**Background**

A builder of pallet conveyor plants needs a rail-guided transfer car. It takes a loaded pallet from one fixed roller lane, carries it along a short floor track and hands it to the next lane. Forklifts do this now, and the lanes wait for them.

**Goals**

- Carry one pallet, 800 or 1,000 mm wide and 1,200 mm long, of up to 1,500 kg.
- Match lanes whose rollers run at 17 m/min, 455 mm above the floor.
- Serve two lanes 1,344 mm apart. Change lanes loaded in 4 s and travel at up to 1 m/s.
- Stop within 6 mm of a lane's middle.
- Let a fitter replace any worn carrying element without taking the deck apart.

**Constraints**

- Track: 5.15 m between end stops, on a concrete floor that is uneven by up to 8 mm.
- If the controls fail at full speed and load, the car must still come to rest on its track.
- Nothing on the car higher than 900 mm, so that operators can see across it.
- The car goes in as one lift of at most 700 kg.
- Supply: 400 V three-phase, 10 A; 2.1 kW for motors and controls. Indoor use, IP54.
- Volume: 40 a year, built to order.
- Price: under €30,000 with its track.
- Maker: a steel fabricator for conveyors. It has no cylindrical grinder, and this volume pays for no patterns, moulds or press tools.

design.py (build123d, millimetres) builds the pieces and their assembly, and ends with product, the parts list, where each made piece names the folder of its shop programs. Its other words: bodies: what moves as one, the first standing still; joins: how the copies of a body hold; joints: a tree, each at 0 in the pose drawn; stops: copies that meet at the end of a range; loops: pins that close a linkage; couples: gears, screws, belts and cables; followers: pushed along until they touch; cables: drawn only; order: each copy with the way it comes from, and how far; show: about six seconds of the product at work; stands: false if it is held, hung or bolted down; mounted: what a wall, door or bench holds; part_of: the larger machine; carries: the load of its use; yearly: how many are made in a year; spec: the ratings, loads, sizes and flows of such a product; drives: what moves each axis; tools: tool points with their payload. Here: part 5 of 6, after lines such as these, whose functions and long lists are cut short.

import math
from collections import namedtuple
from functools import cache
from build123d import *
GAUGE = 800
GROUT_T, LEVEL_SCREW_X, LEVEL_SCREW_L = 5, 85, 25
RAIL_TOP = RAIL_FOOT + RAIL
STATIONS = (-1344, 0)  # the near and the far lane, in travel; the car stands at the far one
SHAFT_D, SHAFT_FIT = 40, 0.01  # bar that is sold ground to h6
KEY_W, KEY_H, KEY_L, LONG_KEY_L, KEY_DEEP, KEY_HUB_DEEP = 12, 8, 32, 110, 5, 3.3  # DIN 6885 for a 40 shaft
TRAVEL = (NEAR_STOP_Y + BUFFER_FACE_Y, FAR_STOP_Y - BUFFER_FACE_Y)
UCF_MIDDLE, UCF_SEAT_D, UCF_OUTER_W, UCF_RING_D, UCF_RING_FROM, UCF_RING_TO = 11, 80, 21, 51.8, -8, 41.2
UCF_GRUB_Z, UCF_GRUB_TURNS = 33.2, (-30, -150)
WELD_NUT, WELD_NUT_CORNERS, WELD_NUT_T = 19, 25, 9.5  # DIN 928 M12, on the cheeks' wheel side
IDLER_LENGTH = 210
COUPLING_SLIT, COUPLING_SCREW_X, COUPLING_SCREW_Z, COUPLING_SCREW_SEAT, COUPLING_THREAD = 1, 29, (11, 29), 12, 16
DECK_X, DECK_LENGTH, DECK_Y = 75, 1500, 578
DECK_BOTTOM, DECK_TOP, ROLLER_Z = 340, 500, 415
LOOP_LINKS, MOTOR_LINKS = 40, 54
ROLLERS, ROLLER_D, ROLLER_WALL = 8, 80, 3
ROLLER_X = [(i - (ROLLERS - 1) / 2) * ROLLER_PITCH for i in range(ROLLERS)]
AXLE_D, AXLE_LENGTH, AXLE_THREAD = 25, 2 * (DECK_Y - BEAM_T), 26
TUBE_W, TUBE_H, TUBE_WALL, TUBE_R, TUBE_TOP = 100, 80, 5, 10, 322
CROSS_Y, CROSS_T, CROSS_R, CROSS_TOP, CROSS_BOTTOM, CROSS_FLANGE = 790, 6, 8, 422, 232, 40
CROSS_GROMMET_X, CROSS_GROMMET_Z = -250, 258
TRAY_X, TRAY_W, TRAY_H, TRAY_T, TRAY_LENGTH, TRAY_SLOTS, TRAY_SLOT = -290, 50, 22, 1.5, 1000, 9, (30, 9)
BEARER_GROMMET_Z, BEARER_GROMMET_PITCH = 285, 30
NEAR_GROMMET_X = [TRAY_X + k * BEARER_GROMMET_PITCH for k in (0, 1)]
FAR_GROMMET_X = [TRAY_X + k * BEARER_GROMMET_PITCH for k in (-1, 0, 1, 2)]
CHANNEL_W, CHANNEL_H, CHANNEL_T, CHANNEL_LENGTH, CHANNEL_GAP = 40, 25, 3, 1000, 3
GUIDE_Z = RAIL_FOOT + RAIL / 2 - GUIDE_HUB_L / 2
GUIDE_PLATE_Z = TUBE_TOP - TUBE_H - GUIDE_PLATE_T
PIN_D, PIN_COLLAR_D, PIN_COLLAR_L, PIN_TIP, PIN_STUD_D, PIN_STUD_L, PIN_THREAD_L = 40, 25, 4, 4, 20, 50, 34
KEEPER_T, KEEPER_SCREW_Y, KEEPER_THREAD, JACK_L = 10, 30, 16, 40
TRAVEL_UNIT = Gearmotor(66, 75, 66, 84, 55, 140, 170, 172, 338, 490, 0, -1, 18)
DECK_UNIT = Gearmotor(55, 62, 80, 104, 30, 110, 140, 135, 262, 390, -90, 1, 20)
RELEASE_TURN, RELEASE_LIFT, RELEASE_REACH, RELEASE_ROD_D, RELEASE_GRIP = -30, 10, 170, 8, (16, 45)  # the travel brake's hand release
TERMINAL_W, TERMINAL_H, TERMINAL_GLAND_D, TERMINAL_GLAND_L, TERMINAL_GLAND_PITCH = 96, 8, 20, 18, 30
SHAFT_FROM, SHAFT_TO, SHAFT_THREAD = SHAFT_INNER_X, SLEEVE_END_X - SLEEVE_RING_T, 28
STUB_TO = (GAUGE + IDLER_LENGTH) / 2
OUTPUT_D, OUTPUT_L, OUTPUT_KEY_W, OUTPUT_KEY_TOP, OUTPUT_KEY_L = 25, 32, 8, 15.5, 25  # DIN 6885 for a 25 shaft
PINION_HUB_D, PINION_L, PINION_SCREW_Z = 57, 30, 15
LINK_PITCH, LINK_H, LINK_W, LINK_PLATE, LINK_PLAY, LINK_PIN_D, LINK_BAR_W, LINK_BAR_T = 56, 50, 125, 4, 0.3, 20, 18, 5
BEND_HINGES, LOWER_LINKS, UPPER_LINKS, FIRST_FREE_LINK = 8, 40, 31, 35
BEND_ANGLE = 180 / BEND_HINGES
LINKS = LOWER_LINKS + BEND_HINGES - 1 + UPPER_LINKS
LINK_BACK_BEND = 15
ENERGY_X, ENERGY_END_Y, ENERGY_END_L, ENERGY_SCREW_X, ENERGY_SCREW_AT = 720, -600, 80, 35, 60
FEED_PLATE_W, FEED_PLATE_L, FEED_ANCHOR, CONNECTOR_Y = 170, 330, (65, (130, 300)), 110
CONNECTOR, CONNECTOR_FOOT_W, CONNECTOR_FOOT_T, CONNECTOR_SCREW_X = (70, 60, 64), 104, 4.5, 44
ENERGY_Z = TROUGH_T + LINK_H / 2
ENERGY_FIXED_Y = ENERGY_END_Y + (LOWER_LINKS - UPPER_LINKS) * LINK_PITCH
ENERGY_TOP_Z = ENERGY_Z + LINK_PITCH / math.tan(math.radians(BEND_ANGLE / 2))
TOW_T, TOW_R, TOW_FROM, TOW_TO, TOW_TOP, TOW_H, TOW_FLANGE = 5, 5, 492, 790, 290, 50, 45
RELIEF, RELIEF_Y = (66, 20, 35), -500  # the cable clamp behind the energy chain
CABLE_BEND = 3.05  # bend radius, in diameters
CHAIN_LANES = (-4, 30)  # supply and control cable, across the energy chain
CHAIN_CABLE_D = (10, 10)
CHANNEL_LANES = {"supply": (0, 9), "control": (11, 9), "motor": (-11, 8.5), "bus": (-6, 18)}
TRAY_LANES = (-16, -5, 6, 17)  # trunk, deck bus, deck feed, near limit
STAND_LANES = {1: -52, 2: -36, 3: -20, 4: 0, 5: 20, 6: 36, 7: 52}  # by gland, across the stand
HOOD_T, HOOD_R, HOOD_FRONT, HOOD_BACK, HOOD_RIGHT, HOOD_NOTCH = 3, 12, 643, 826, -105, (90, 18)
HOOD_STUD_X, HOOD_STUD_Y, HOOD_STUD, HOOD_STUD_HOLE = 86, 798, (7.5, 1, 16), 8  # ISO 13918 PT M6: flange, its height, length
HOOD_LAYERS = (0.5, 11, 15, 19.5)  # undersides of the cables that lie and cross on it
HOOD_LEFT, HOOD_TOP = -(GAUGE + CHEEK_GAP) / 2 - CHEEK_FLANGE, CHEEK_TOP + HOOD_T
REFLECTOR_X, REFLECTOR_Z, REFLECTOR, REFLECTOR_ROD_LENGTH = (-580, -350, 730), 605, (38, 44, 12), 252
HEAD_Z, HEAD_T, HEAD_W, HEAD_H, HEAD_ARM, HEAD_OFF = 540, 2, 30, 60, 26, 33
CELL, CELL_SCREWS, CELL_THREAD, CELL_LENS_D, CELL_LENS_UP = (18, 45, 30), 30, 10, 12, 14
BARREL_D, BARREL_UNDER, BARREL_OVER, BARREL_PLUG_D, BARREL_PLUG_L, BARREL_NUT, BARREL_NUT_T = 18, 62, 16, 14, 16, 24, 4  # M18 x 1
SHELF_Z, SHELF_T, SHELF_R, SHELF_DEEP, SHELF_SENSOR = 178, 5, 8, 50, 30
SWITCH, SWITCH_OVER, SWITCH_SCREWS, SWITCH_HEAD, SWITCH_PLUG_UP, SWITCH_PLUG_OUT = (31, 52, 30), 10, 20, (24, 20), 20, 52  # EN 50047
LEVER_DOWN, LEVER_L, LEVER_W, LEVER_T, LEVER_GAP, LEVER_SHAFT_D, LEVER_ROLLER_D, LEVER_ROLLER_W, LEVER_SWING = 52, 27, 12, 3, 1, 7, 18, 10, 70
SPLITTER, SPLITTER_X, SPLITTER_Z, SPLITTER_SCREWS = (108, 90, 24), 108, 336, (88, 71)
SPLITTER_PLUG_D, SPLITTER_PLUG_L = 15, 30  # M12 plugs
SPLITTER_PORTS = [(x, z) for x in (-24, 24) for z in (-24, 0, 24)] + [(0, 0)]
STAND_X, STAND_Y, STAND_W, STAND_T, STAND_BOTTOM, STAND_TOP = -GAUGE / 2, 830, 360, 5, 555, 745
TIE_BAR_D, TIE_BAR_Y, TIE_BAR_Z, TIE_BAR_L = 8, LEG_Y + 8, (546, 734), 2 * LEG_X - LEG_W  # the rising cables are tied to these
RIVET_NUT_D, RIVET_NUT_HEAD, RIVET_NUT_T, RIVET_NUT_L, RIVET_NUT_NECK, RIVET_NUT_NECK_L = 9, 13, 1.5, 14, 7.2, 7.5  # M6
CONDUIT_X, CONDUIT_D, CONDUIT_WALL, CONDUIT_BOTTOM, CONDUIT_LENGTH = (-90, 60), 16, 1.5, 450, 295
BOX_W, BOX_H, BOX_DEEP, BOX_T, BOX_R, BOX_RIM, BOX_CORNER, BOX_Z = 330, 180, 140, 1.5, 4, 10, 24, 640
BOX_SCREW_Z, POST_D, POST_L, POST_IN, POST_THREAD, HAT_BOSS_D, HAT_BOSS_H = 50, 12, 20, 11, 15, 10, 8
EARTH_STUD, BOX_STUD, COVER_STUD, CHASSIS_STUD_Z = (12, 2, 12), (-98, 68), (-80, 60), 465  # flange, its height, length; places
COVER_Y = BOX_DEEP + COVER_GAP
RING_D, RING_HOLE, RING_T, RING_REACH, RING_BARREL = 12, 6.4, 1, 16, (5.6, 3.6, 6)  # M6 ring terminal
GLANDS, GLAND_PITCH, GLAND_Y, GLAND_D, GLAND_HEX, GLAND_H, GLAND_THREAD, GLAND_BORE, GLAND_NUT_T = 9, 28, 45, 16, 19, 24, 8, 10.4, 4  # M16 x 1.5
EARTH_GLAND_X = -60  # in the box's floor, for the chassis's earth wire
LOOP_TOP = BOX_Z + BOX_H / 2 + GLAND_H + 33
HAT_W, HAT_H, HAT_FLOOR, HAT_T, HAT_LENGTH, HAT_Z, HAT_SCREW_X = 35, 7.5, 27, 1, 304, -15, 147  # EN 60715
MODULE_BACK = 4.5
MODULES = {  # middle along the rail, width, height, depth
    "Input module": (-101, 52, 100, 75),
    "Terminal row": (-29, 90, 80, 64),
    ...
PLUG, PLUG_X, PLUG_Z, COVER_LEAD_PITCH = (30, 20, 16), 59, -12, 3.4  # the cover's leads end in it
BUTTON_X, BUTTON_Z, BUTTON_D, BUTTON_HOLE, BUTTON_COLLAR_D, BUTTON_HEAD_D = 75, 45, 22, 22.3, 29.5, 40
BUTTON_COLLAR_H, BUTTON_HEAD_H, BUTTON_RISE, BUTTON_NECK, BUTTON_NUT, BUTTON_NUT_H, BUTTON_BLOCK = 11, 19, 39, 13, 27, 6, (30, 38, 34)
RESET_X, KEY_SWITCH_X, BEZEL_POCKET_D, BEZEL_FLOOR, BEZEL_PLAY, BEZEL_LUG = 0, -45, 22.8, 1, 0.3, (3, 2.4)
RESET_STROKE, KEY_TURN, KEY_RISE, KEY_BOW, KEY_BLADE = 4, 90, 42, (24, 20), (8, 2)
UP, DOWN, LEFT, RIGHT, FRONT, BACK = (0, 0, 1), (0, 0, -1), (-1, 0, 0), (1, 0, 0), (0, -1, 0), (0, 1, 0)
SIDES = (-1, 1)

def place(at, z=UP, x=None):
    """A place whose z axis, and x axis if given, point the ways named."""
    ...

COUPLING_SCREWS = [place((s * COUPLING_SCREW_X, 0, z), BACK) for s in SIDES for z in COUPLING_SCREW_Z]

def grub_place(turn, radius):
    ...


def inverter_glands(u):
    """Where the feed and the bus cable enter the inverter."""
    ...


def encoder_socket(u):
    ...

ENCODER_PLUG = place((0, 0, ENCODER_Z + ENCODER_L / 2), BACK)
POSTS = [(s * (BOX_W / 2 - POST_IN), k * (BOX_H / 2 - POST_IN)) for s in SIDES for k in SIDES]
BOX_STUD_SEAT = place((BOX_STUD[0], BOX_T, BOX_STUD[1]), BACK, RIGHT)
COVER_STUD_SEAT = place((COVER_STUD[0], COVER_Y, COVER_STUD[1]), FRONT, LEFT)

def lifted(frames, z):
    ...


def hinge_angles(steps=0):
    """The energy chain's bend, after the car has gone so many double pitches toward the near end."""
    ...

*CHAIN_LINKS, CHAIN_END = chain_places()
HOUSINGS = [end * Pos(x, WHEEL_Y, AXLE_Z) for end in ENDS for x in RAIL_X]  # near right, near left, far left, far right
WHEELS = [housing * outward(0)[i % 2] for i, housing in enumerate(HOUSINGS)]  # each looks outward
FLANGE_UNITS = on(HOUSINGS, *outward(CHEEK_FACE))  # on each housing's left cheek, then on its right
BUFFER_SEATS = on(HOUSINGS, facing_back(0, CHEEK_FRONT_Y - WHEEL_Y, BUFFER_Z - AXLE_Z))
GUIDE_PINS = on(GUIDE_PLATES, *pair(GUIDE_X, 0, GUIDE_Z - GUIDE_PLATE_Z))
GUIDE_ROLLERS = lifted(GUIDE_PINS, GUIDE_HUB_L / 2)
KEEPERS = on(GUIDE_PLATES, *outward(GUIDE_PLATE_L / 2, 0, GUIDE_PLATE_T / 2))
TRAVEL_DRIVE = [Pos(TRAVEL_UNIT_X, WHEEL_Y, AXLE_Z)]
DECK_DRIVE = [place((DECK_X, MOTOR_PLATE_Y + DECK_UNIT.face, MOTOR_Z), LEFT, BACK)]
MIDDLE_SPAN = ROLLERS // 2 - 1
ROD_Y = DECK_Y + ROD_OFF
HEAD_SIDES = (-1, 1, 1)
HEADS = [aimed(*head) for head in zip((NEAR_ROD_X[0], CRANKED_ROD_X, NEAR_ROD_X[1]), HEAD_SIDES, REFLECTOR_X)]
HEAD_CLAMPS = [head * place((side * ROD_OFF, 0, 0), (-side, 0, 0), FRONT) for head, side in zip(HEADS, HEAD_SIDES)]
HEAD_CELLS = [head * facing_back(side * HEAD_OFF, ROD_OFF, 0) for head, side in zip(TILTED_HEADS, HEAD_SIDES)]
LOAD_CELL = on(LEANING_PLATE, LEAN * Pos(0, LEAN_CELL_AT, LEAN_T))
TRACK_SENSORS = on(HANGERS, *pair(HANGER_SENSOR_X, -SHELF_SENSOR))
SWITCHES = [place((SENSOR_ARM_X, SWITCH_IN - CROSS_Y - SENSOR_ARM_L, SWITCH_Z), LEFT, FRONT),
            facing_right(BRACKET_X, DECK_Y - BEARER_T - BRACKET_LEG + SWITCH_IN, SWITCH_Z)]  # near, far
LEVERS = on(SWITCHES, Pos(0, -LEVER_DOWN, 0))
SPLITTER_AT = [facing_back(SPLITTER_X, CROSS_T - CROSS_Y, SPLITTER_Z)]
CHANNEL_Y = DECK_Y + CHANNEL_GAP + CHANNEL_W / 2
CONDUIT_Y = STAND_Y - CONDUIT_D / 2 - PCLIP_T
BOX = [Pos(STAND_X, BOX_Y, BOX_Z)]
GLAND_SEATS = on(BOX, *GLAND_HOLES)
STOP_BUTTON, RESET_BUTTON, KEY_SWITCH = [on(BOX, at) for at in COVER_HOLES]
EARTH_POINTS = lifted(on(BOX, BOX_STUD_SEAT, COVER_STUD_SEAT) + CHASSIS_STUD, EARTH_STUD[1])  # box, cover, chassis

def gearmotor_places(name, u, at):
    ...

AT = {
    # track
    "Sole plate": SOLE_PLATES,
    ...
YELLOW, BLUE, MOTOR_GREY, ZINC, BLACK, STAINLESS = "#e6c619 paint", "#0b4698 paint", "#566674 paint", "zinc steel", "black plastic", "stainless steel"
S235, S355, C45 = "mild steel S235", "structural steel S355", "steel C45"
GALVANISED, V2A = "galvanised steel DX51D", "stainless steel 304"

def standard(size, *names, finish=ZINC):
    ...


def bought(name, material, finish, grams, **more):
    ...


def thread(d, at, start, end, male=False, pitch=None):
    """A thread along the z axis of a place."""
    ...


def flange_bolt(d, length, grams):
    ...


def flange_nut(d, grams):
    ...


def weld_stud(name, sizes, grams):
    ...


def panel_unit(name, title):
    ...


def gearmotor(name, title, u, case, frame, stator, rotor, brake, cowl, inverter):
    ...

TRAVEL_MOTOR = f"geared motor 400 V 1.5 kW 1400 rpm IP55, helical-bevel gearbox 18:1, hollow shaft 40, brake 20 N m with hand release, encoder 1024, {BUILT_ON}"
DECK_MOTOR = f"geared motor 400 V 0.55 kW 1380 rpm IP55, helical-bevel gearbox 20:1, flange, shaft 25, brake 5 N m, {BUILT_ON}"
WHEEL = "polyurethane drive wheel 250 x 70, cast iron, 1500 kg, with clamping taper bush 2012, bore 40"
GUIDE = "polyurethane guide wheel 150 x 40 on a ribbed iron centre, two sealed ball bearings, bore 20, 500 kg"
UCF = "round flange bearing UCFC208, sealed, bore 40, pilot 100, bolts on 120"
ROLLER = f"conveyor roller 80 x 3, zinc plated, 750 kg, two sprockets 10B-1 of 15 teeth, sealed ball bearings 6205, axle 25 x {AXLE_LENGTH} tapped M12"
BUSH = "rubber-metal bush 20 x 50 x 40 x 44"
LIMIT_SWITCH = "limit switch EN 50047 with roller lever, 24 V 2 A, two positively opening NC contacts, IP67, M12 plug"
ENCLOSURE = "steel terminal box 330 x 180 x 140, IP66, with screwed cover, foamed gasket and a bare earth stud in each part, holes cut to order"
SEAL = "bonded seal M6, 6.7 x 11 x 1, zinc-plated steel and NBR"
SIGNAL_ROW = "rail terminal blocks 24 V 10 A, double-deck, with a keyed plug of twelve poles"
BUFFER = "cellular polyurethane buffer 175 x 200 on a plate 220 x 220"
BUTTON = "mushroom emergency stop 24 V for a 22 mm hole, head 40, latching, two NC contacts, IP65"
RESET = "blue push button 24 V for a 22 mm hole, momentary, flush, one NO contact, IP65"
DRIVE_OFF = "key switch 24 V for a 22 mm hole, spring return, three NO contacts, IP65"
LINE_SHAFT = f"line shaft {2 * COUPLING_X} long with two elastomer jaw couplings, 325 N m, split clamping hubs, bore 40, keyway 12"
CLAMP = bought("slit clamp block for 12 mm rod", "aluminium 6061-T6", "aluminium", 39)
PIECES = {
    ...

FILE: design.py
    "Buffer": bought(BUFFER, "TPU", "#dcc48c plastic", 2550),
    "Wheel centre": bought(WHEEL, "cast iron", "dark grey paint", 7500),
    "Taper bush": bought(WHEEL, "cast iron", "blackened steel", 550),
    "Wheel tread": bought(WHEEL, "TPU", "#a8786e plastic", 925),
    "Guide centre": bought(GUIDE, "cast iron", "dark grey paint", 1500),
    "Guide tread": bought(GUIDE, "TPU", "#7a4424 plastic", 209),
    "Guide bearings": bought(GUIDE, "bearing steel 100Cr6", "steel", 246),
    "Flange unit housing": bought(UCF, "cast iron", "#2f4f6f paint", 1280),
    "Flange unit outer ring": bought(UCF, "bearing steel 100Cr6", "steel", 341),
    "Flange unit inner ring": bought(UCF, "bearing steel 100Cr6", "steel", 279,
                                     threads=[thread(8, grub_place(turn, 0), SHAFT_D / 2, UCF_RING_D / 2) for turn in UCF_GRUB_TURNS]),
    "Line shaft": bought(LINE_SHAFT, S355, "blackened steel", 3700),
    "Coupling hub": bought(LINE_SHAFT, C45, "blackened steel", 1050, threads=[thread(8, at, 0, -COUPLING_THREAD) for at in COUPLING_SCREWS]),
    "Coupling cap": bought(LINE_SHAFT, C45, "blackened steel", 460),
    "Coupling spider": bought(LINE_SHAFT, "TPU", "#c0281e plastic", 50),
    **{name: bought(f"parallel key DIN6885 A 12 x 8 x {KEY_L}, steel C45", C45, "steel", 22) for name in ("Key", "Coupling key")},
    "Long key": bought(f"parallel key DIN6885 A 12 x 8 x {LONG_KEY_L}, steel C45", C45, "steel", 81),
    "Circlip": bought("shaft circlip DIN 471 20 x 1.2, groove 19 x 1.3", "spring steel", "blackened steel", 1.4, flexible=True),
    "Rubber bush": bought(BUSH, "rubber NR", "black rubber", 43),
    "Bush shell": bought(BUSH, S235, "steel", 96),
    "Bush sleeve": bought(BUSH, S235, "steel", 135),
    "Roller tube": bought(ROLLER, S235, ZINC, 6030),
    "Sprocket hub": bought(ROLLER, S355, ZINC, 1010),
    "Idle hub": bought(ROLLER, S235, ZINC, 380),
    "Roller axle": bought(ROLLER, C45, "steel", 4350, threads=[thread(12, Pos(0, 0, z), 0, s * AXLE_THREAD) for z, s in ((0, 1), (AXLE_LENGTH, -1))]),
    "Axle spacer": bought(ROLLER, S235, ZINC, 11),
    "Bearing inner ring": bought(ROLLER, "bearing steel 100Cr6", "steel", 50),
    "Bearing outer ring": bought(ROLLER, "bearing steel 100Cr6", "steel", 80),
    **gearmotor("Travel", TRAVEL_MOTOR, TRAVEL_UNIT, 14000, 6500, 8100, 5500, 3900, 1090, 2700),
    "Travel hollow shaft": bought(TRAVEL_MOTOR, "case-hardening steel 16MnCr5", "steel", 2460),
    "Travel encoder": bought(TRAVEL_MOTOR, "aluminium 6061-T6", BLACK, 250),
    "Travel brake lever": bought(TRAVEL_MOTOR, S235, "blackened steel", 200),
    **gearmotor("Deck", DECK_MOTOR, DECK_UNIT, 6200, 3600, 4200, 3000, 1900, 750, 2400),
    "Deck output shaft": bought(DECK_MOTOR, "case-hardening steel 16MnCr5", "steel", 1800),
    "Motor sprocket": bought("sprocket 10B-1, 15 teeth, bore 25, keyway 8", C45, "blackened steel", 602,
                             threads=[thread(6, place((0, 0, PINION_SCREW_Z), way), start, PINION_HUB_D / 2)
                                      for way, start in ((RIGHT, OUTPUT_KEY_TOP + 0.3), (BACK, OUTPUT_D / 2))]),
    "Loop chain": bought(f"roller chain 10B-1, simplex, {LOOP_LINKS} pitches", C45, "blackened steel", 15 * LOOP_LINKS),
    "Motor chain": bought(f"roller chain 10B-1, simplex, {MOTOR_LINKS} pitches", C45, "blackened steel", 15 * MOTOR_LINKS),
    "Foot clamp": CLAMP,
    "Head clamp": CLAMP,
    **{name: bought(f"{kind} photocell 24 V 1 W, PNP, IP67, M4 inserts", "PBT-GF30", "#3b4045 plastic", 45,
                    threads=[thread(4, Pos(0, s * CELL_SCREWS / 2), 0, CELL_THREAD) for s in SIDES])
       for name, kind in (("Photocell", "retro-reflective"), ("Load photocell", "background-suppressing diffuse"))},
    "Reflector": bought("prism reflector 38 x 44, M6 insert", "acrylic", "#e8e4dc plastic", 23, threads=[thread(6, Pos(), 0, REFLECTOR[2] - 2)]),
    "Track sensor": bought("inductive barrel sensor M18 x 1, range 12 mm, 24 V 1 W, PNP, M12 plug", "brass C360", "#26282b plastic", 75,
                           threads=[thread(BARREL_D, Pos(), BARREL_OVER, -BARREL_UNDER, True, 1)]),
    "Sensor nut": bought("sensor nut M18 x 1", "brass C360", "nickel", 8, threads=[thread(BARREL_D, Pos(), 0, BARREL_NUT_T, pitch=1)]),
    "Limit switch": bought(LIMIT_SWITCH, "PBT-GF30", "#3b4045 plastic", 95),
    "Limit lever": bought(LIMIT_SWITCH, S235, "blackened steel", 30),
    "Sensor splitter": bought("sensor distributor, 6 x M12, 24 V 4 A, IP67", "PBT-GF30", BLACK, 380),
    "Grommet": bought("rubber grommet, hole 20, bore 15, wall 6", "rubber EPDM", "#a9a7a0 plastic", 3, flexible=True),
    "Conduit clip": bought("pipe clip 16 mm", V2A, STAINLESS, 14),
    "Control box": bought(ENCLOSURE, "steel DC01", "#c9cbc8 paint", 2550,
                          threads=[thread(5, place((x, COVER_Y, z), BACK), 0, -POST_THREAD) for x, z in POSTS]
                          + [thread(5, place((s * HAT_SCREW_X, BOX_T, HAT_Z), BACK), HAT_BOSS_H, 0) for s in SIDES]
                          + [thread(6, BOX_STUD_SEAT, *EARTH_STUD[1:], True)]),
    "Control cover": bought(ENCLOSURE, "steel DC01", "#c9cbc8 paint", 880, threads=[thread(6, COVER_STUD_SEAT, *EARTH_STUD[1:], True)]),
    "Cover gasket": bought(ENCLOSURE, "foam", "black rubber", 7),
    "Seal ring": bought(SEAL, "steel DC01", ZINC, 0.3),
    "Seal lip": bought(SEAL, "rubber NBR", "black rubber", 0.03),
    "Hat rail": bought("top-hat rail 35 x 7.5, EN 60715", GALVANISED, ZINC, 115),
    "Power supply": bought("rail power supply 400 V to 24 V 2.5 A", "PC-ABS V0", "#9aa0a6 plastic", 220),
    "Terminal row": bought("rail terminal blocks 400 V 24 A, with a three-pole fuse switch 10 A and earth terminals", "PA6 V0", "#9aa0a6 plastic", 420),
    "Signal terminals": bought(SIGNAL_ROW, "PA6 V0", "#9aa0a6 plastic", 240),
    "Cover plug": bought(SIGNAL_ROW, "PA6 V0", "#3f8f4a plastic", 15),
    "Input module": bought("remote input module 24 V 3 W, 16 inputs, fieldbus", "PC-ABS V0", "#c9cbc8 plastic", 260),
    "Safety relay": bought("safety relay 24 V 2 W, two channels, monitored manual reset, four safety contacts and a signal contact", "PA6 V0",
                           "#e6c619 plastic", 190),
    "Earth ring": bought("crimp ring terminal M6, bare, 4-6 mm2", "copper", "tin", 1.8),
    "Weld nut": bought("square weld nut M12, DIN 928, bare steel, for screws of class 8.8", "cold-heading steel C10C", YELLOW, 18,
                       threads=[thread(12, Pos(), 0, WELD_NUT_T)]),
    "Chassis earth stud": weld_stud("earthing weld stud M6 x 12 with a contact flange of 12", EARTH_STUD, 4),
    "Wheel cover stud": weld_stud("weld stud M6 x 16, ISO 13918 PT", HOOD_STUD, 3),
    "Cable clamp": bought("twin cable clamp for two cables of 10 mm, M5 insert", "PP", BLACK, 40, threads=[thread(5, Pos(), ENERGY_TOP_Z - TOW_TOP, RELIEF[2])]),
    "Ledge plug": bought("ribbed plug for tube 30 x 30 x 1-2.5", "HDPE", "#e6c619 plastic", 4.9),
    "Leg plug": bought("ribbed plug for tube 40 x 30 x 1-2.5", "HDPE", BLACK, 7.5),
    "Rivet nut": bought("blind rivet nut M6, flat head, sheet 0.5-3, steel", "cold-heading steel C10C", ZINC, 4.3,
                        threads=[thread(6, Pos(), -RIVET_NUT_NECK_L, -RIVET_NUT_L)]),
    "Gland": bought("cable gland M16 x 1.5, 5 to 10 mm, with inserts for one or two of 4 mm, IP68", "brass C360", "nickel", 28, threads=[thread(GLAND_D, Pos(), 0, -GLAND_THREAD, True, 1.5)]),
    "Gland nut": bought("gland lock nut M16 x 1.5", "brass C360", "nickel", 4, threads=[thread(GLAND_D, Pos(), 0, GLAND_NUT_T, pitch=1.5)]),
    "Stop button": bought(BUTTON, "PA6", "#c0281e plastic", 40, threads=[thread(BUTTON_D, Pos(), 0, -BUTTON_NECK, True, 1)]),
    "Stop button nut": bought(BUTTON, "PA6", BLACK, 3, threads=[thread(BUTTON_D, Pos(), 0, BUTTON_NUT_H, pitch=1)]),
    "Stop contacts": bought(BUTTON, "PA6", BLACK, 30),
    **panel_unit("Reset", RESET), "Reset button": bought(RESET, "PC", "#1f4fa8 plastic", 2.5),
    **panel_unit("Key switch", DRIVE_OFF), "Key switch lock": bought(DRIVE_OFF, "zinc", "chrome", 30),
    **{name: flange_bolt(12, 25, 45) for name in ("Buffer bolt", "Deck bolt", "Bush bolt")},
    "End bolt": flange_bolt(16, 30, 98), "Claw bolt": flange_bolt(12, 30, 49), "Torque arm bolt": flange_bolt(10, 25, 30),
    "Deck motor bolt": flange_bolt(10, 25, 30), "Bracket screw": flange_bolt(8, 12, 14), "Tow arm bolt": flange_bolt(6, 12, 7.5),
    "Duct bolt": flange_bolt(6, 16, 8.4), "Height screw": flange_bolt(6, 12, 7.5),
    **{name: flange_nut(12, 22) for name in ("Deck nut", "Claw nut")},
    **{name: flange_nut(6, 3.8) for name in ("Foot nut", "Head nut", "Duct nut", "Earth nut", "Wheel cover nut")},
    **standard("ISO4017 M12x25", "Axle screw"), **standard(f"ISO4017 M8x{JACK_L}", "Jack screw"),
    **standard("ISO4762 M12x30", "Flange unit bolt"), **standard("ISO4762 M8x25", "Keeper screw", "Coupling screw"),
    **standard("ISO4762 M6x45", "Hanger screw"), **standard("ISO7380 M6x8", "Trough screw"),
    **standard("ISO4762 M6x40", "Foot screw"), **standard("ISO4762 M6x35", "Head screw"), **standard("ISO4762 M6x30", "Splitter screw"),
    **standard("ISO4762 M5x35", "Cable clamp screw"), **standard("ISO4762 M4x35", "Switch screw"), **standard("ISO4762 M4x8", "Connector screw"),
    **standard("ISO7380 M6x20", "Box screw"), **standard("ISO7380 M6x16", "Long seat screw"), **standard("ISO7380 M6x12", "Seat screw", "Chain end screw"),
    **standard("ISO7380 M5x12", "Guard screw", "Cover screw"), **standard("ISO7380 M5x10", "Casing screw"),
    **standard("ISO7380 M5x8", "Duct screw", "Tray screw", "Clip screw", "Hat rail screw"), **standard("ISO7380 M4x10", "Photocell screw"),
    **standard("ISO4026 M8x6", "Grub screw"), **standard("ISO4026 M6x12", "Sprocket screw"), **standard(f"ISO4026 M12x{LEVEL_SCREW_L}", "Levelling screw"),
    **standard("ISO7040 M20", "Pin nut"), **standard("ISO4032 M8", "Jack nut"), **standard("ISO7089 M20", "Pin washer"),
}
PIECES["Guide pin"]["threads"] = [thread(PIN_STUD_D, Pos(0, 0, GUIDE_PLATE_Z - GUIDE_Z), PIN_STUD_L - PIN_THREAD_L, PIN_STUD_L, True)]


# ================================================================ Bodies, joins and joints


def copies(name, numbers=None):
    return [f"{name}-{i + 1}" for i in (range(len(AT[name])) if numbers is None else numbers)]


def every(*names):
    return [copy for name in names for copy in copies(name)]


def share(name, count, *numbers):
    """The copies that belong to some of count equal units."""
    each = len(AT[name]) // count
    return copies(name, [each * n + i for n in numbers for i in range(each)])


def joined(how, firsts, seconds):
    """Joins in order; the shorter list's copies each take an equal share of the longer's."""
    count = max(len(firsts), len(seconds))
    return [[firsts[i * len(firsts) // count], seconds[i * len(seconds) // count], how] for i in range(count)]


def wheel_set(*housings):
    return [c for name in ("Wheel centre", "Wheel tread", "Taper bush", "Key", "Flange unit inner ring", "Grub screw") for c in share(name, 4, *housings)]


def hinge(name, at, axis, parent="car", **more):
    return {"name": name, "type": "hinge", "on": parent, "moves": name, "at": list(at.position), "axis": list(axis), **more}


# The links before these never leave the trough, so they are listed as part of the track
FREE_LINKS = range(FIRST_FREE_LINK, LINKS)
TRACK_ANCHORED = every("Sole grout", "Stop grout", "Yellow strip", "Grey strip", "Strip end", "Floor bracket", "Trough foot", "Feed plate")

LIMITS = ("near limit", "far limit")
BODIES = {
    "track": TRACK_ANCHORED + copies("Chain link", range(FIRST_FREE_LINK)) + every(
        "Rail", "Stop plate", "Stop gusset", "Trough angle", "Supply connector", "Connector screw", "Chain fixed end", "Levelling screw", "Sole plate",
        "Stop base", "Floor mark", "Limit cam", "Height screw", "Trough screw", "Track anchor", "Trough anchor", "Feed anchor", "Bracket anchor", "Strip screw"),
    "car": [],
    "drive axle": wheel_set(2, 3) + every("Drive shaft", "Long key", "Travel hollow shaft", "End washer", "End bolt", "Stub shaft", "Line shaft",
                                          "Coupling hub", "Coupling spider", "Coupling cap", "Coupling screw", "Coupling key"),
    "right idler": wheel_set(0) + ["Idler shaft-1"],
    "left idler": wheel_set(1) + ["Idler shaft-2"],
    "travel rotor": every("Travel rotor"),
    "deck": every("Deck output shaft", "Motor sprocket", "Sprocket screw"),
    "deck rotor": every("Deck rotor"),
    "brake release": every("Travel brake lever"),
    "reset": every("Reset button"),
    "drive-off key": every("Key switch lock"),
    **{name: copies("Limit lever", [i]) for i, name in enumerate(LIMITS)},
    **{f"guide {i + 1}": copies("Guide centre", [i]) + copies("Guide tread", [i]) for i in range(len(GUIDE_PINS))},
    **{f"roller {i + 1}": [c for name in ("Roller tube", "Sprocket hub", "Idle hub", "Bearing outer ring") for c in share(name, ROLLERS, i)] for i in range(ROLLERS)},
    **{f"link {k + 1}": copies("Chain link", [k]) for k in FREE_LINKS},
}
TAKEN = {copy for body in BODIES.values() for copy in body}
BODIES["car"] = [copy for copy in every(*AT) if copy not in TAKEN]

RIGHT_CHEEKS, LEFT_CHEEKS = every("Right cheek"), every("Left cheek")
INNER_CHEEKS = [RIGHT_CHEEKS[0], LEFT_CHEEKS[1], RIGHT_CHEEKS[2], LEFT_CHEEKS[3]]
LEFT_NUTS, RIGHT_NUTS = [[share("Weld nut", len(FLANGE_UNITS), i) for i in range(first, len(FLANGE_UNITS), 2)] for first in (0, 1)]
BEARERS, STAND_LEGS = every("Near bearer", "Far bearer"), every("Stand leg")
# Welds are MAG fillets, stitched along the beam walls.
# Fixing screws in tapped holes, the end bolt too, go in with thread locker, which the joins leave out
JOINS = [
    *joined("weld", every("Rail"), every("Sole plate")),
    *joined("weld", 2 * every("Rail"), every("Stop base")),
    *joined("weld", every("Stop base"), every("Stop plate")),
    *joined("weld", every("Stop base"), every("Stop gusset")),
    *joined("weld", every("Stop plate"), every("Stop gusset")),
    *joined("glue", every("Sole plate", "Stop base"), every("Sole grout", "Stop grout")),  # the epoxy bonds as it cures
    *joined("weld", every("Trough angle"), every("Feed plate")),
    *joined("weld", every("Long beam"), every("Cross tie")),
    *joined("weld", every("Long beam"), every("Motor plate")),
    *joined("weld", 2 * every("Long beam"), BEARERS),
    *joined("weld", ["Long beam-2"], every("Guide plate")),
    *[join for cheeks in (RIGHT_CHEEKS, LEFT_CHEEKS) for others in (BEARERS, every("Bridge"), every("Buffer seat")) for join in joined("weld", cheeks, others)],
    *joined("weld", LEFT_CHEEKS + RIGHT_CHEEKS, sum(LEFT_NUTS + RIGHT_NUTS, [])),  # their threads are plugged for the coat
    *joined("weld", INNER_CHEEKS, every("Cross beam")),
    *[join for cheeks in (RIGHT_CHEEKS, LEFT_CHEEKS) for join in joined("weld", cheeks, copies("Long beam", (1, 0, 0, 1)))],  # all round each lap
    *joined("weld", every("Cross beam"), every("Ledge")),
    *joined("weld", ["Cross beam-1", "Ledge-1"], every("Sensor arm")),
    *joined("weld", RIGHT_CHEEKS[2:] + LEFT_CHEEKS[2:], every("Cable channel")),
    *joined("weld", [LEFT_CHEEKS[2], RIGHT_CHEEKS[2]], STAND_LEGS),
    *joined("weld", STAND_LEGS, every("Stand plate")),
    *joined("weld", 2 * STAND_LEGS, every("Tie bar")),
    *joined("weld", [STAND_LEGS[0], LEFT_CHEEKS[2], RIGHT_CHEEKS[2]], every("Chassis earth stud", "Wheel cover stud")),  # stud welds, masked for the coat
    *joined("weld", RIGHT_CHEEKS[3:], every("Arm pin")),
    *joined("weld", every("Deck beam"), every("Beam wall")),
    *joined("weld", every("Deck beam"), every("Beam end")),
    *joined("weld", every("Beam wall"), every("Beam end")),
    *joined("clamp", every("Taper bush"), every("Idler shaft", "Stub shaft", "Drive shaft")),
    *joined("clamp", every("Coupling cap"), every("Stub shaft", "Drive shaft")),
    *joined("glue", every("Buffer plate"), every("Buffer")),
    *joined("press", every("Torque arm"), every("Bush shell")),
    *joined("press", every("Ledge"), every("Ledge plug")),
    *joined("press", STAND_LEGS, every("Leg plug")),
    *joined("crimp", STAND_LEGS, every("Rivet nut")),
    *joined("snap", every("Guide pin"), every("Circlip")),
    *joined("snap", ["Cross beam-1", *len(NEAR_GROMMET_X) * BEARERS[:1], *len(FAR_GROMMET_X) * BEARERS[1:]], every("Grommet")),
    *joined("clamp", every("Foot clamp"), every("Sensor rod", "Cranked rod", "Reflector rod")),
    *joined("clamp", every("Head clamp"), ["Sensor rod-1", "Cranked rod-1", "Sensor rod-2", *every("Reflector rod")]),
    *joined("clamp", every("Conduit clip"), every("Conduit")),
    *joined("snap", every("Hat rail"), every(*MODULES)),
]

JOINTS = [
    {"name": "travel", "type": "slide", "on": "track", "moves": "car", "at": [GAUGE / 2, 0, RAIL_TOP], "axis": list(BACK), "range": list(TRAVEL)},
    hinge("drive axle", HOUSINGS[3], RIGHT),
    hinge("right idler", HOUSINGS[0], RIGHT),
    hinge("left idler", HOUSINGS[1], RIGHT),
    hinge("travel rotor", TRAVEL_DRIVE[0] * Pos(0, 0, TRAVEL_UNIT.fins_from), UP),
    hinge("deck", DECK_DRIVE[0], BACK),
    hinge("deck rotor", DECK_DRIVE[0] * Pos(0, 0, DECK_UNIT.fins_from), LEFT),
    *[hinge(name, at, -at.z_axis.direction, range=[0, LEVER_SWING]) for name, at in zip(LIMITS, lifted(LEVERS, SWITCH[2]))],
    *[hinge("brake release", at, at.x_axis.direction, range=[0, RELEASE_LIFT], holds_by="hand") for at in AT["Travel brake lever"]],
    {**hinge("reset", RESET_BUTTON[0], FRONT, range=[0, RESET_STROKE]), "type": "slide"},
    hinge("drive-off key", KEY_SWITCH[0], FRONT, range=[0, KEY_TURN]),
    *[hinge(f"guide {i + 1}", at, UP) for i, at in enumerate(GUIDE_ROLLERS)],
    *[hinge(f"roller {i + 1}", Pos(DECK_X + x, 0, ROLLER_Z), BACK) for i, x in enumerate(ROLLER_X)],
    *[hinge(f"link {k + 1}", CHAIN_LINKS[k], LEFT, f"link {k}" if k > FIRST_FREE_LINK else "track", limp=True,
            range=[-hinge_angles()[k] - (LINK_BACK_BEND if k > FIRST_FREE_LINK else 0), BEND_ANGLE + LINK_BACK_BEND - hinge_angles()[k]]) for k in FREE_LINKS],
]


def chained(follows, drive, chain):
    return {"follows": f"roller {follows + 1}", "drive": f"roller {drive + 1}", "between": copies("Sprocket hub", (follows, drive)), "belt": chain}


COUPLES = [
    *[{"follows": body, "drive": "travel", "between": [f"Wheel tread-{wheel}", f"Rail-{rail}"], "friction": True}
      for body, wheel, rail in (("right idler", 1, 2), ("left idler", 2, 1), ("drive axle", 4, 2))],
    *[{"follows": f"guide {i}", "drive": "travel", "between": [f"Guide tread-{i}", "Rail-2"], "friction": True} for i in (1, 2, 3, 4)],
    {"follows": "travel rotor", "drive": "drive axle", "ratio": TRAVEL_UNIT.ratio, "between": ["Travel rotor-1", "Travel hollow shaft-1"], "unit": True},
    {"follows": "deck rotor", "drive": "deck", "ratio": DECK_UNIT.ratio, "between": ["Deck rotor-1", "Deck output shaft-1"], "unit": True},
    *[{"follows": f"roller {i + 1}", "drive": "deck", "between": [f"Sprocket hub-{i + 1}", "Motor sprocket-1"], "belt": "Motor chain-1"} for i in (MIDDLE_SPAN, MIDDLE_SPAN + 1)],
    *[chained(i, i + 1, f"Loop chain-{i + 1}") for i in reversed(range(MIDDLE_SPAN))],
    *[chained(i + 1, i, f"Loop chain-{i}") for i in range(MIDDLE_SPAN + 1, ROLLERS - 1)],
]


# ================================================================ Cables

POWER, SIGNAL, WIRING, EARTH = "black rubber", "#9a9c9b plastic", "#1f4fa8 plastic", "#7fb02a plastic"


def point(at, x=0, y=0, z=0):
    return (at * Pos(x, y, z)).position


def laid(d, corners, body="car"):
    """The points of a cable that runs straight between corners and round each of them."""
    corners = [Vector(c) for c in corners]
    ways = [(b - a).normalized() for a, b in zip(corners, corners[1:])]
    points = [(corners[0], ways[0])]
    for corner, before, after in zip(corners[1:], ways, ways[1:]):
        reach = CABLE_BEND * d * math.tan(math.radians(before.get_angle(after) / 2))
        points += [(corner - before * reach, before), (corner + after * reach, after)]
    points.append((corners[-1], ways[-1]))
    return [[body, [round(v, 2) for v in p], [round(v, 3) for v in way]] for p, way in points]


def cable(d, finish, *corners):
    return {"d": d, "finish": finish, "through": laid(d, corners)}


def into_box(gland, module, x, y, aside=0):
    """From the top of the stand over into a gland, and down to a unit on the rail."""
    seat, top = GLAND_SEATS[gland].position, BOX_Z + HAT_Z + MODULES[module][2] / 2
    return [(x, y, LOOP_TOP), (seat.X + aside, seat.Y, LOOP_TOP), (seat.X + aside, seat.Y, top)]


def on_cover(d, layer=0):
    """The height of a cable that lies on the wheel cover, or across those that do."""
    return HOOD_TOP + HOOD_LAYERS[layer] + d / 2


def up_the_stand(gland, module, x, y, z, aside=0):
    """From x, y on the wheel cover across to its lane, then up the tie bars behind the stand's plate; aside, where two leads share a gland."""
    lane, rise = STAND_X + STAND_LANES[gland] + aside, TIE_BAR_Y - (TIE_BAR_D + max(CHAIN_CABLE_D)) / 2
    return [(x, y, z), (lane, y, z), (lane, rise, z), *into_box(gland, module, lane, rise, aside)]


def up_a_conduit(gland, module, conduit, z, aside=0):
    x = STAND_X + CONDUIT_X[conduit] + aside
    return [(x, CONDUIT_Y, z), *into_box(gland, module, x, CONDUIT_Y, aside)]


def along_channel(lane, d, leave_x, across_y, gland, module):
    """Along the channel, up onto the wheel cover at leave_x, and on to the control box."""
    y, z = CHANNEL_Y + CHANNEL_LANES[lane][0], DECK_BOTTOM + CHANNEL_LANES[lane][1]
    return [(CHANNEL_LENGTH / 2 + 15, y, z), (leave_x, y, z), (leave_x, y, on_cover(d)), *up_the_stand(gland, module, leave_x, across_y, on_cover(d))]


def from_the_floor(finish, side, lane, rest):
    """From the supply connector through every link of the energy chain and the duct."""
    d, x, gland_x = CHAIN_CABLE_D[side], ENERGY_X + CHAIN_LANES[side], ENERGY_X + SIDES[side] * GLAND_PITCH / 2
    feed_y = CONNECTOR_Y - CONNECTOR[1] / 2 - TERMINAL_GLAND_L
    through = laid(d, [(gland_x, feed_y, ENERGY_Z), (gland_x, feed_y - 30, ENERGY_Z), (x, ENERGY_FIXED_Y + 40, ENERGY_Z), (x, ENERGY_FIXED_Y, ENERGY_Z)], "track")
    for k in range(FIRST_FREE_LINK - 1, LINKS):
        at = CHAIN_LINKS[k]
        through.append([f"link {k + 1}" if k in FREE_LINKS else "track", [round(v, 2) for v in point(at, LINK_PITCH / 2, CHAIN_LANES[side])],
                        [round(v, 3) for v in at.x_axis.direction]])
    y = CHANNEL_Y + CHANNEL_LANES[lane][0] + 10
    return {"d": d, "finish": finish, "through": through + laid(d, [(x, ENERGY_END_Y + LINK_H / 2, ENERGY_TOP_Z), (x, y, ENERGY_TOP_Z), *rest])}


def through_far_bearer(grommet, top, aside=0):
    """Through a grommet, under the channel, and up the wheel cover's apron to the height top."""
    x, y = FAR_GROMMET_X[grommet] + aside, HOOD_FRONT - 10
    return [(x, DECK_Y - 32, BEARER_GROMMET_Z), (x, y, BEARER_GROMMET_Z), (x, y, top)]


def along_tray(lane, top, aside=0):
    """To the far end of the tray, and through the grommet of that lane."""
    x, z = TRAY_X + TRAY_LANES[lane], TUBE_TOP + TRAY_H / 2
    return [(x, -150, z), (x, TRAY_LENGTH / 2 + 12, z), *through_far_bearer(lane, top, aside)]


def into_tray(grommet, lane):
    """Through the near bearer, and up over the motor plate."""
    return [(NEAR_GROMMET_X[grommet], 40 - DECK_Y, BEARER_GROMMET_Z), (TRAY_X + TRAY_LANES[lane], -TRAY_LENGTH / 2 - 12, TUBE_TOP + TRAY_H / 2)]


def to_splitter(port, z):
    """Behind the near cross beam, at height z, into a port from the rear."""
    plug = point(SPLITTER_AT[0], *SPLITTER_PORTS[port], SPLITTER[2] + SPLITTER_PLUG_L)
    return [(plug.X + math.copysign(60, -SPLITTER_PORTS[port][0]), plug.Y + 40, z), (plug.X, plug.Y + 30, plug.Z), plug]


def photocell_lead(i, *rest):
    """Out of the photocell's top, down beside its rod, and along the foot of the near beam."""
    top, x = point(HEAD_CELLS[i], 0, CELL[1] / 2 + 6, CELL[2] / 2), HEADS[i].position.X + HEAD_SIDES[i] * HEAD_OFF
    over, low = top.Z + 18, DECK_BOTTOM + 6
    return cable(4, SIGNAL, top, (top.X, top.Y, over), (x, -ROD_Y, over), (x, -ROD_Y, low), *rest)


def track_sensor_lead(i, across, *corners):
    """Out of the sensor's plug, in a slack loop to the grommet in the cross beam."""
    top, x, z = point(TRACK_SENSORS[i], z=BARREL_OVER + BARREL_PLUG_L), CROSS_GROMMET_X + across[0], CROSS_GROMMET_Z + across[1]
    loop = [(x + 95, -CROSS_Y - 65 - 5 * i, z - 102), (x + 35, -CROSS_Y - 55 - 5 * i, z - 70), (x, -CROSS_Y - 30, z), (x, -CROSS_Y + 85, z)]
    return cable(4, POWER, top, top + (0, 0, 20), *corners, *loop, (0, -CROSS_Y + 95, z + 20), *to_splitter(3 + i, SPLITTER_Z + SPLITTER_PORTS[3 + i][1]))


def in_box(x, y, z):
    return point(BOX[0], x, y, z)


def front_of(name):
    """How far a unit's front stands from the control box's back."""
    return BOX_T + HAT_BOSS_H + MODULE_BACK + MODULES[name][3]


def wire(d, first, second, z, y=BOX_DEEP - 8):
    """From the front of one unit in the control box to the front of another."""
    (a, start), (b, end) = (MODULES[first][0], front_of(first)), (MODULES[second][0], front_of(second))
    return cable(d, SIGNAL if d > 3 else WIRING, in_box(a, start, z), in_box(a, y, z), in_box(b, y, z), in_box(b, end, z))


def cover_lead(k, block_x):
    """A twin lead from one contact on the cover to the plug, in a loop that lets the cover be held aside."""
    y, x = front_of("Safety relay") + (k + 1) * COVER_LEAD_PITCH, PLUG_X + (k - 2.5) * COVER_LEAD_PITCH
    far, start = -110, BUTTON_Z - BUTTON_BLOCK[1] / 2
    return cable(3, SIGNAL, *[in_box(*p) for p in ((block_x, y, start), (block_x, y, start - 12), (far, y, start - 12), (far, y, PLUG_Z), (x, y, PLUG_Z),
                                                 (x, front_of("Signal terminals") + PLUG[2], PLUG_Z))])


def earth_wire(i, straight, *corners):
    """4 mm2, from a ring terminal to the terminal row."""
    return cable(4, EARTH, *[point(EARTH_POINTS[i], RING_REACH + x, 0, RING_BARREL[0] / 2) for x in (0, straight)], *[in_box(*p) for p in corners])


TRAVEL_GLANDS = [point(TRAVEL_DRIVE[0] * at, z=TERMINAL_GLAND_L) for at in inverter_glands(TRAVEL_UNIT)]
DECK_GLANDS = [point(DECK_DRIVE[0] * at, z=TERMINAL_GLAND_L) for at in inverter_glands(DECK_UNIT)]
ENCODER_LEAD = point(TRAVEL_DRIVE[0] * ENCODER_PLUG, z=TRAVEL_UNIT.d / 2 + TERMINAL_GLAND_L)
ENCODER_SOCKET = point(TRAVEL_DRIVE[0] * encoder_socket(TRAVEL_UNIT), z=TERMINAL_GLAND_L)
TRUNK_PLUG = point(SPLITTER_AT[0], z=SPLITTER[2] + SPLITTER_PLUG_L)
LOAD_LEAD = [point(LOAD_CELL[0], 0, CELL[1] / 2 + 6 + up, CELL[2] / 2) for up in (0, 48)]
NEAR_LIMIT, FAR_LIMIT = [[point(switch, 0, SWITCH_PLUG_UP, SWITCH_PLUG_OUT + out) for out in (0, 22)] for switch in SWITCHES]
FAR_PLUGS = [point(sensor, z=BARREL_OVER + BARREL_PLUG_L) for sensor in TRACK_SENSORS[2:]]
BEAM_FOOT_Y, LEAD_Z = -DECK_Y - 5, DECK_BOTTOM + 6
TWIN = 2.3  # two leads that share a gland lie this far from its middle


def from_travel_motor(start, x, channel):
    """Left of the motor, forward and down into the channel."""
    _, y, low = channel[0]
    return [start, (x, start.Y, start.Z), (x, y, start.Z), (x - 10, y, low), *channel[1:]]


def limit_lead(aside, *corners):
    """From the top of the wheel cover's apron across the other cables, and on to the safety relay."""
    return cable(4, POWER, *corners, *up_the_stand(5, "Safety relay", FAR_GROMMET_X[3] + aside, 720 + aside, on_cover(4, 1), aside))


# Cable ties hold the cables to tray, channel, beams, the wheel cover's slots and the tie bars; they are left out
CABLES = [
    from_the_floor(POWER, 0, "supply", along_channel("supply", CHAIN_CABLE_D[0], -188, 714, 3, "Terminal row")),
    from_the_floor(SIGNAL, 1, "control", along_channel("control", CHAIN_CABLE_D[1], -158, 738, 6, "Signal terminals")),
    cable(9, POWER, *from_travel_motor(TRAVEL_GLANDS[0], 492, along_channel("motor", 9, -172, 726, 4, "Terminal row"))),
    cable(6, SIGNAL, *from_travel_motor(TRAVEL_GLANDS[1], 478, along_channel("bus", 6, -143, 748, 7, "Signal terminals"))),
    cable(6, SIGNAL, ENCODER_LEAD, (ENCODER_SOCKET.X, ENCODER_SOCKET.Y, ENCODER_LEAD.Z), ENCODER_SOCKET),
    cable(9, POWER, DECK_GLANDS[0], DECK_GLANDS[0] + (0, 0, 38), (TRAY_X + TRAY_LANES[2], -260, TUBE_TOP + 36), *along_tray(2, on_cover(9)),
          *up_the_stand(2, "Terminal row", FAR_GROMMET_X[2], 702, on_cover(9))),
    cable(6, SIGNAL, DECK_GLANDS[1], DECK_GLANDS[1] + (0, 0, 45), (TRAY_X + TRAY_LANES[1], -285, TUBE_TOP + 38), *along_tray(1, on_cover(6, 3)),
          (FAR_GROMMET_X[1], 740, on_cover(6, 3)), (STAND_X + CONDUIT_X[1], 775, on_cover(6) + 4), *up_a_conduit(8, "Signal terminals", 1, on_cover(6))),
    cable(9, SIGNAL, TRUNK_PLUG, TRUNK_PLUG + (0, 75, 0), (NEAR_GROMMET_X[0], TRUNK_PLUG.Y + 85, BEARER_GROMMET_Z), *into_tray(0, 0),
          *along_tray(0, on_cover(9)), *up_the_stand(1, "Input module", FAR_GROMMET_X[0], 690, on_cover(9))),
    cable(4, SIGNAL, *LOAD_LEAD, (LOAD_LEAD[1].X, 668, LOAD_LEAD[1].Z), (-200, 668, on_cover(4, 2)), (-470, 668, on_cover(4, 2)),
          (-470, 800, on_cover(4)), *up_a_conduit(0, "Input module", 0, on_cover(4), -TWIN)),
    cable(4, POWER, *[plug + (s * BARREL_PLUG_D / 2, 0, -BARREL_PLUG_L / 2) for s, plug in zip(SIDES, FAR_PLUGS)]),
    cable(4, POWER, FAR_PLUGS[1], FAR_PLUGS[1] + (0, 0, 75), (FAR_PLUGS[1].X, HOOD_BACK + 14, CROSS_TOP - 40), (FAR_PLUGS[1].X, HOOD_BACK + 14, on_cover(4, 2)),
          (FAR_PLUGS[1].X, 785, on_cover(4, 2)), (-464, 785, on_cover(4, 2)), (-464, 806, on_cover(4) + 2), *up_a_conduit(0, "Input module", 0, on_cover(4), TWIN)),
    photocell_lead(0, (-540, BEAM_FOOT_Y, LEAD_Z), (-150, BEAM_FOOT_Y, LEAD_Z), *to_splitter(0, LEAD_Z)),
    photocell_lead(1, (-310, BEAM_FOOT_Y - 5, LEAD_Z), (-150, BEAM_FOOT_Y - 5, LEAD_Z), *to_splitter(1, LEAD_Z + 10)),
    photocell_lead(2, (700, BEAM_FOOT_Y, LEAD_Z), (280, BEAM_FOOT_Y, LEAD_Z), *to_splitter(2, LEAD_Z)),
    track_sensor_lead(0, (3, 0), (0, -CROSS_Y - 62, SHELF_Z + 48), (-40, -CROSS_Y - 66, SHELF_Z - 18)),
    track_sensor_lead(1, (-2, 3.5), (90, -CROSS_Y - 72, SHELF_Z + 52), (-5, -CROSS_Y - 72, SHELF_Z + 44), (-40, -CROSS_Y - 72, SHELF_Z - 18)),
    limit_lead(-TWIN, *NEAR_LIMIT, (-145, -CROSS_Y - 110, SHELF_Z), *[(CROSS_GROMMET_X - 3, -CROSS_Y + y, CROSS_GROMMET_Z - 3) for y in (-55, 120)],
               (NEAR_GROMMET_X[1], -DECK_Y - 30, BEARER_GROMMET_Z), *into_tray(1, 3), *along_tray(3, on_cover(4, 1), -TWIN)),
    limit_lead(TWIN, *FAR_LIMIT, (FAR_LIMIT[1].X, DECK_Y - 54, TUBE_TOP + 6), (FAR_GROMMET_X[3] + 30, DECK_Y - 54, TUBE_TOP + 6),
               (FAR_GROMMET_X[3] + TWIN, DECK_Y - 54, BEARER_GROMMET_Z), *through_far_bearer(3, on_cover(4, 1), TWIN)[1:]),
    *[wire(3, "Terminal row", "Power supply", z) for z in (6, 1, -4)], *[wire(3, "Power supply", "Signal terminals", z) for z in (-10, -15)],
    wire(5, "Signal terminals", "Safety relay", -22),  # 24 V and both channels
    wire(3, "Signal terminals", "Safety relay", 4, BOX_DEEP - 18),  # reset
    wire(5, "Signal terminals", "Safety relay", -3, BOX_DEEP - 18),  # safety contacts, to the inverters and back to the cell
    wire(6, "Signal terminals", "Input module", -30), wire(3, "Safety relay", "Input module", -42),
    *[cover_lead(k, x) for k, x in enumerate(2 * [BUTTON_X] + [RESET_X] + 3 * [KEY_SWITCH_X])],
    earth_wire(0, 14, (-42, 28, BOX_STUD[1]), (-42, 28, HAT_Z + MODULES["Terminal row"][2] / 2)),
    earth_wire(1, 39, (-135, 120, -64), (-50, 120, -64), (-50, 120, -36), (-50, front_of("Terminal row"), -36)),
    earth_wire(2, 19, (EARTH_GLAND_X, GLAND_Y, -BOX_H / 2 - 50), (EARTH_GLAND_X, GLAND_Y, HAT_Z - MODULES["Terminal row"][2] / 2)),
]


# ================================================================ Order of assembly


def put(names, way=UP, travel=100):
    return {"put": list(names), "from": [round(v, 6) for v in way], "travel": travel}


def fit(name, travel, numbers=None, sense=1):
    """Steps that bring copies in along their own z axes: screws, nuts, rings."""
    ways = {}
    for i in range(len(AT[name])) if numbers is None else numbers:
        ways.setdefault(tuple(round(sense * v, 6) + 0.0 for v in AT[name][i].z_axis.direction), []).append(i)
    return [put(copies(name, some), way, travel) for way, some in ways.items()]


def led(names, *moves):
    """A step of several straight moves, each a way and a length, from the place outward."""
    return {"put": list(names), "path": [[round(v * length, 6) for v in way] for way, length in moves]}


def group(name, first, *steps):
    return {"group": name, "steps": [{"put": list(first)}, *steps]}


def unit_parts(name, *more):
    return every(*gearmotor_places(name, TRAVEL_UNIT, []), *more)


def flange_unit(i, *moves):
    return led([f"Flange unit {part}-{i + 1}" for part in ("housing", "outer ring", "inner ring")], *moves)


def wheel_lock(i):
    """The key goes in through the wheel's open bore; then the taper bush, which is drawn tight."""
    way = WHEELS[i].z_axis.direction
    return [led(copies("Key", [i]), (UP, KEY_DEEP + 0.5), (way, 320)), put(copies("Taper bush", [i]), way, 320)]


def housing(i):
    """Welded and bored by itself; then its cheeks slide through the bearer, astride the long beam."""
    across = HOUSINGS[i].x_axis.direction
    return [group(f"housing {i + 1}", [RIGHT_CHEEKS[i], LEFT_CHEEKS[i]], put(copies("Bridge", [i])), *fit("Buffer seat", 50, [i]),
                  led(RIGHT_NUTS[i], (-across, 20), (DOWN, 150)), led(LEFT_NUTS[i], (across, 20), (DOWN, 150))),
            put([f"@housing {i + 1}"], HOUSINGS[i].y_axis.direction, 150)]


def beam(i):
    seats = range(i * ROLLERS, (i + 1) * ROLLERS)
    short = [n for n in range(len(AT["Seat screw"])) if (n >= 2 * ROLLERS) == i]
    feet, inward = range(3 * i, 3 * i + 3), (BACK, FRONT)[i]
    own = [put(every("Leaning plate"), BACK, 30), *fit("Long seat screw", 30)] if i else []
    return group(f"beam {i + 1}", copies("Deck beam", [i]), put(copies("Beam wall", [i]), inward, 30), put(share("Beam end", 2, i), UP, 160),
                 put(copies("Axle seat", seats), UP, 110), *fit("Seat screw", 30, short), *fit("Foot clamp", 40, feet), *own,
                 *fit("Foot screw", 50, feet), led(copies("Foot nut", feet), (inward, 14), (UP, 130)))


def guide(i):
    """A roller on its pin slides into its slot, and the keeper closes it."""
    way = KEEPERS[i].z_axis.direction
    moves = [(way, 90), (DOWN, 300)] if way.X < 0 else [(way, 130)]
    return [group(f"guide {i + 1}", copies("Guide pin", [i]), put([f"Guide {part}-{i + 1}" for part in ("centre", "tread", "bearings")], DOWN, 80),
                  put(copies("Circlip", [i]), DOWN, 10), *fit("Pin washer", 30, [i]), *fit("Pin nut", 30, [i])),
            led([f"@guide {i + 1}"], *moves), led(copies("Keeper", [i]), (way, 60), (DOWN, 300) if way.X < 0 else (way, 100)), *fit("Keeper screw", 40, (2 * i, 2 * i + 1)),
            *fit("Jack nut", 20, [i]), *fit("Jack screw", 50, [i])]


INNER_UNITS, OUTER_UNITS = (1, 2, 5, 6), (0, 3, 4, 7)
CHASSIS = [
    put(every("Cross tie")), put(every("Near bearer"), FRONT), put(every("Far bearer"), BACK),
    *[step for i in range(len(HOUSINGS)) for step in housing(i)], put(every("Motor plate"), DOWN, 200), put(every("Guide plate"), DOWN),
    put(every("Cross beam"), DOWN, 250), put(["Ledge-1"], FRONT, 250), put(["Ledge-2"], BACK, 250), put(every("Sensor arm"), DOWN),
    *fit("Arm pin", 20), *fit("Wheel cover stud", 20), put(every("Cable channel") + STAND_LEGS), put(every("Tie bar"), BACK),
    put(every("Stand plate"), FRONT), *fit("Chassis earth stud", 20),
]
RUNNING_GEAR = [
    *guide(0), *guide(2),
    *[put([f"Wheel centre-{i}", f"Wheel tread-{i}"], DOWN, 300) for i in (1, 2, 3, 4)],
    *[flange_unit(i, (FLANGE_UNITS[i].z_axis.direction, 30), (DOWN, 200)) for i in INNER_UNITS],
    *fit("Idler shaft", IDLER_LENGTH), *fit("Stub shaft", STUB_TO - SHAFT_FROM), *fit("Drive shaft", SHAFT_TO - SHAFT_FROM),
    *[step for i in range(len(WHEELS)) for step in wheel_lock(i)],
    *[flange_unit(i, (FLANGE_UNITS[i].z_axis.direction, 240)) for i in OUTER_UNITS],
    *[put(share("Flange unit bolt", len(FLANGE_UNITS), i), at.z_axis.direction, 50) for i, at in enumerate(FLANGE_UNITS)],
    *fit("Grub screw", 15), put(every("Long key", "Coupling key"), UP, 20),
    put(every("Line shaft", "Coupling hub", "Coupling spider"), DOWN, 150), put(every("Coupling cap"), UP, 60), *fit("Coupling screw", 50),
    group("travel drive", unit_parts("Travel", "Travel hollow shaft", "Travel encoder", "Travel brake lever"), put(every("Torque arm"), LEFT, 30),
          *fit("Torque arm bolt", 40), put(every("Bush shell", "Rubber bush", "Bush sleeve"), RIGHT, 40)),
    put(["@travel drive"], RIGHT, 200), *fit("End washer", 30), *fit("End bolt", 60), *fit("Bush bolt", 40),
    put(unit_parts("Deck", "Deck output shaft"), BACK, 120), *fit("Deck motor bolt", 40),
    put(every("Motor sprocket"), FRONT, 34), *fit("Sprocket screw", 25),
    *[put([f"Buffer plate-{i + 1}", f"Buffer-{i + 1}"], at.z_axis.direction, 50) for i, at in enumerate(BUFFER_SEATS)], *fit("Buffer bolt", 40),
]
FITTINGS = [
    *fit("Ledge plug", 20), *fit("Leg plug", 20), *fit("Rivet nut", 20), *fit("Grommet", 20), put(every("Wire tray")), *fit("Tray screw", 20),
    *fit("Sensor splitter", 40), *fit("Splitter screw", 45),
    *[put(copies(name, [i]), way) for i, way in enumerate((FRONT, BACK)) for name in ("Hanger block", "Sensor hanger")], *fit("Hanger screw", 60),
    *fit("Track sensor", 50, sense=-1), *fit("Sensor nut", 70, range(0, 8, 2)), *fit("Sensor nut", 35, range(1, 8, 2)),
    put(every("Sensor bracket"), FRONT), *fit("Bracket screw", 25),
    *[put([f"Limit switch-{i + 1}", f"Limit lever-{i + 1}"], at.z_axis.direction, 30) for i, at in enumerate(SWITCHES)], *fit("Switch screw", 45),
]
ROLLER_PARTS = ("Roller tube", "Sprocket hub", "Idle hub", "Bearing outer ring", "Bearing inner ring", "Axle spacer", "Roller axle")
DECK = [
    beam(0), beam(1), put(["@beam 1", "@beam 2"], UP, 400), *fit("Deck bolt", 40), *fit("Deck nut", 16),
    put(every("Tow arm"), RIGHT), *fit("Tow arm bolt", 30),
    *[put([copy for name in ROLLER_PARTS for copy in share(name, ROLLERS, i)], UP, 150) for i in range(ROLLERS)], *fit("Axle screw", 40),
    {"put": every("Loop chain", "Motor chain"), "in_place": "wound"},  # laid round their sprockets and closed by connecting links
    put(every("Chain guard"), UP, 170), *fit("Guard screw", 20), put(every("Sprocket casing"), DOWN, 180), *fit("Casing screw", 20),
    put(every("Cable duct"), RIGHT), *fit("Duct screw", 60), *fit("Duct bolt", 30), *fit("Duct nut", 12),
]
# Rods and conduits slide into clamps whose screws are still loose; the order does not list the tightening
SENSORS = [
    put(every("Sensor rod", "Reflector rod"), UP, 50), put(every("Cranked rod"), RIGHT, 40),
    put(every("Head clamp"), UP, 60), *fit("Head screw", 50),
    *[put(copies("Sensor plate", [i]), -at.z_axis.direction, 20) for i, at in enumerate(HEAD_CLAMPS)], *fit("Head nut", 20), *fit("Reflector", 20),
    *fit("Photocell", 30), *fit("Load photocell", 30), *fit("Photocell screw", 20),
]
CONTROLS = [
    led(every("Wheel cover"), (UP, 100), (LEFT, 450)), *fit("Wheel cover nut", 20),
    *fit("Conduit clip", 30), *fit("Clip screw", 20), put(every("Conduit"), UP, CONDUIT_LENGTH),
    put(every("Control box"), BACK), put(every("Seal ring", "Seal lip"), BACK, 20), *fit("Box screw", 30),
    *fit("Earth ring", 20, [0, 2]), *fit("Earth nut", 20, [0, 2]), *fit("Gland", 30), *fit("Gland nut", 15),
    group("rail", every("Hat rail"), *[put(every(name), RIGHT, HAT_LENGTH) for name in MODULES]), put(["@rail"], BACK, 200),
    *fit("Hat rail screw", 20), *fit("Cover plug", 20),
    group("cover", every("Control cover", "Cover gasket"), *fit("Earth ring", 20, [1]), *fit("Earth nut", 20, [1]),
          *fit("Stop button", 30), *fit("Stop button nut", 30), put(every("Reset bezel", "Reset button"), BACK, 30), *fit("Reset nut", 30),
          put(every("Key switch bezel", "Key switch lock"), BACK, 30), *fit("Key switch nut", 30),
          put(every("Stop contacts", "Reset contacts", "Key switch contacts"), FRONT, 30)),
    put(["@cover"], BACK, 80), *fit("Cover screw", 20),
]
ORDER = [
    {"put": every("Sole plate", "Stop base")}, put(every("Stop plate")), put(every("Stop gusset")), put(every("Rail"), UP, 500),
    *fit("Levelling screw", 40), {"put": every("Sole grout", "Stop grout"), "in_place": "poured"}, *fit("Track anchor", 100),
    put(every("Yellow strip", "Grey strip")), put(every("Strip end", "Floor bracket")), *fit("Strip screw", 40), *fit("Bracket anchor", 50),
    put(every("Floor mark", "Limit cam")), *fit("Height screw", 20),
    put(every("Trough angle")), put(every("Trough foot", "Feed plate")), *fit("Trough screw", 20), *fit("Trough anchor", 70),
    put(every("Supply connector", "Chain fixed end")), *fit("Connector screw", 20), *fit("Feed anchor", 70),
    group("car", every("Long beam"), *CHASSIS, *RUNNING_GEAR, *FITTINGS, *DECK, *SENSORS, *CONTROLS),
    led(["@car"], (UP, 2), (LEFT, 55), (UP, 600)), *guide(1), *guide(3),  # the inner guide rollers swing in under the rail's flange
    put(every("Claw"), LEFT, 60), *fit("Claw bolt", 40), *fit("Claw nut", 20),
    put(every("Chain moving end"), FRONT), *fit("Chain end screw", 20), put(every("Cable clamp"), RIGHT), *fit("Cable clamp screw", 45),
    *[{"put": every("Chain link")[i::2], "in_place": "opened"} for i in (0, 1)],  # it comes with its links snapped together
]


# ================================================================ The product


def rolled(step):
    return {f"link {k + 1}": hinge_angles(step)[k] - hinge_angles()[k] for k in FREE_LINKS if k - LOWER_LINKS - step not in (2, 4, 6)}


RUN_STEPS = -STATIONS[0] // (2 * LINK_PITCH)
SHOW = [
    {"move": {"deck": 540}, "seconds": 1.6},
    *[{"move": {"travel": -2 * LINK_PITCH * step, **rolled(step)}, "seconds": 0.2, "steady": True} for step in range(1, RUN_STEPS + 1)],
    {"move": {"deck": 0}, "seconds": 1.6},
]

product = {
    "name": "Rail-guided pallet transfer car",
    "yearly": 40,

    "pieces": PIECES,
    "bodies": BODIES,
    "joins": JOINS,
    "joints": JOINTS,
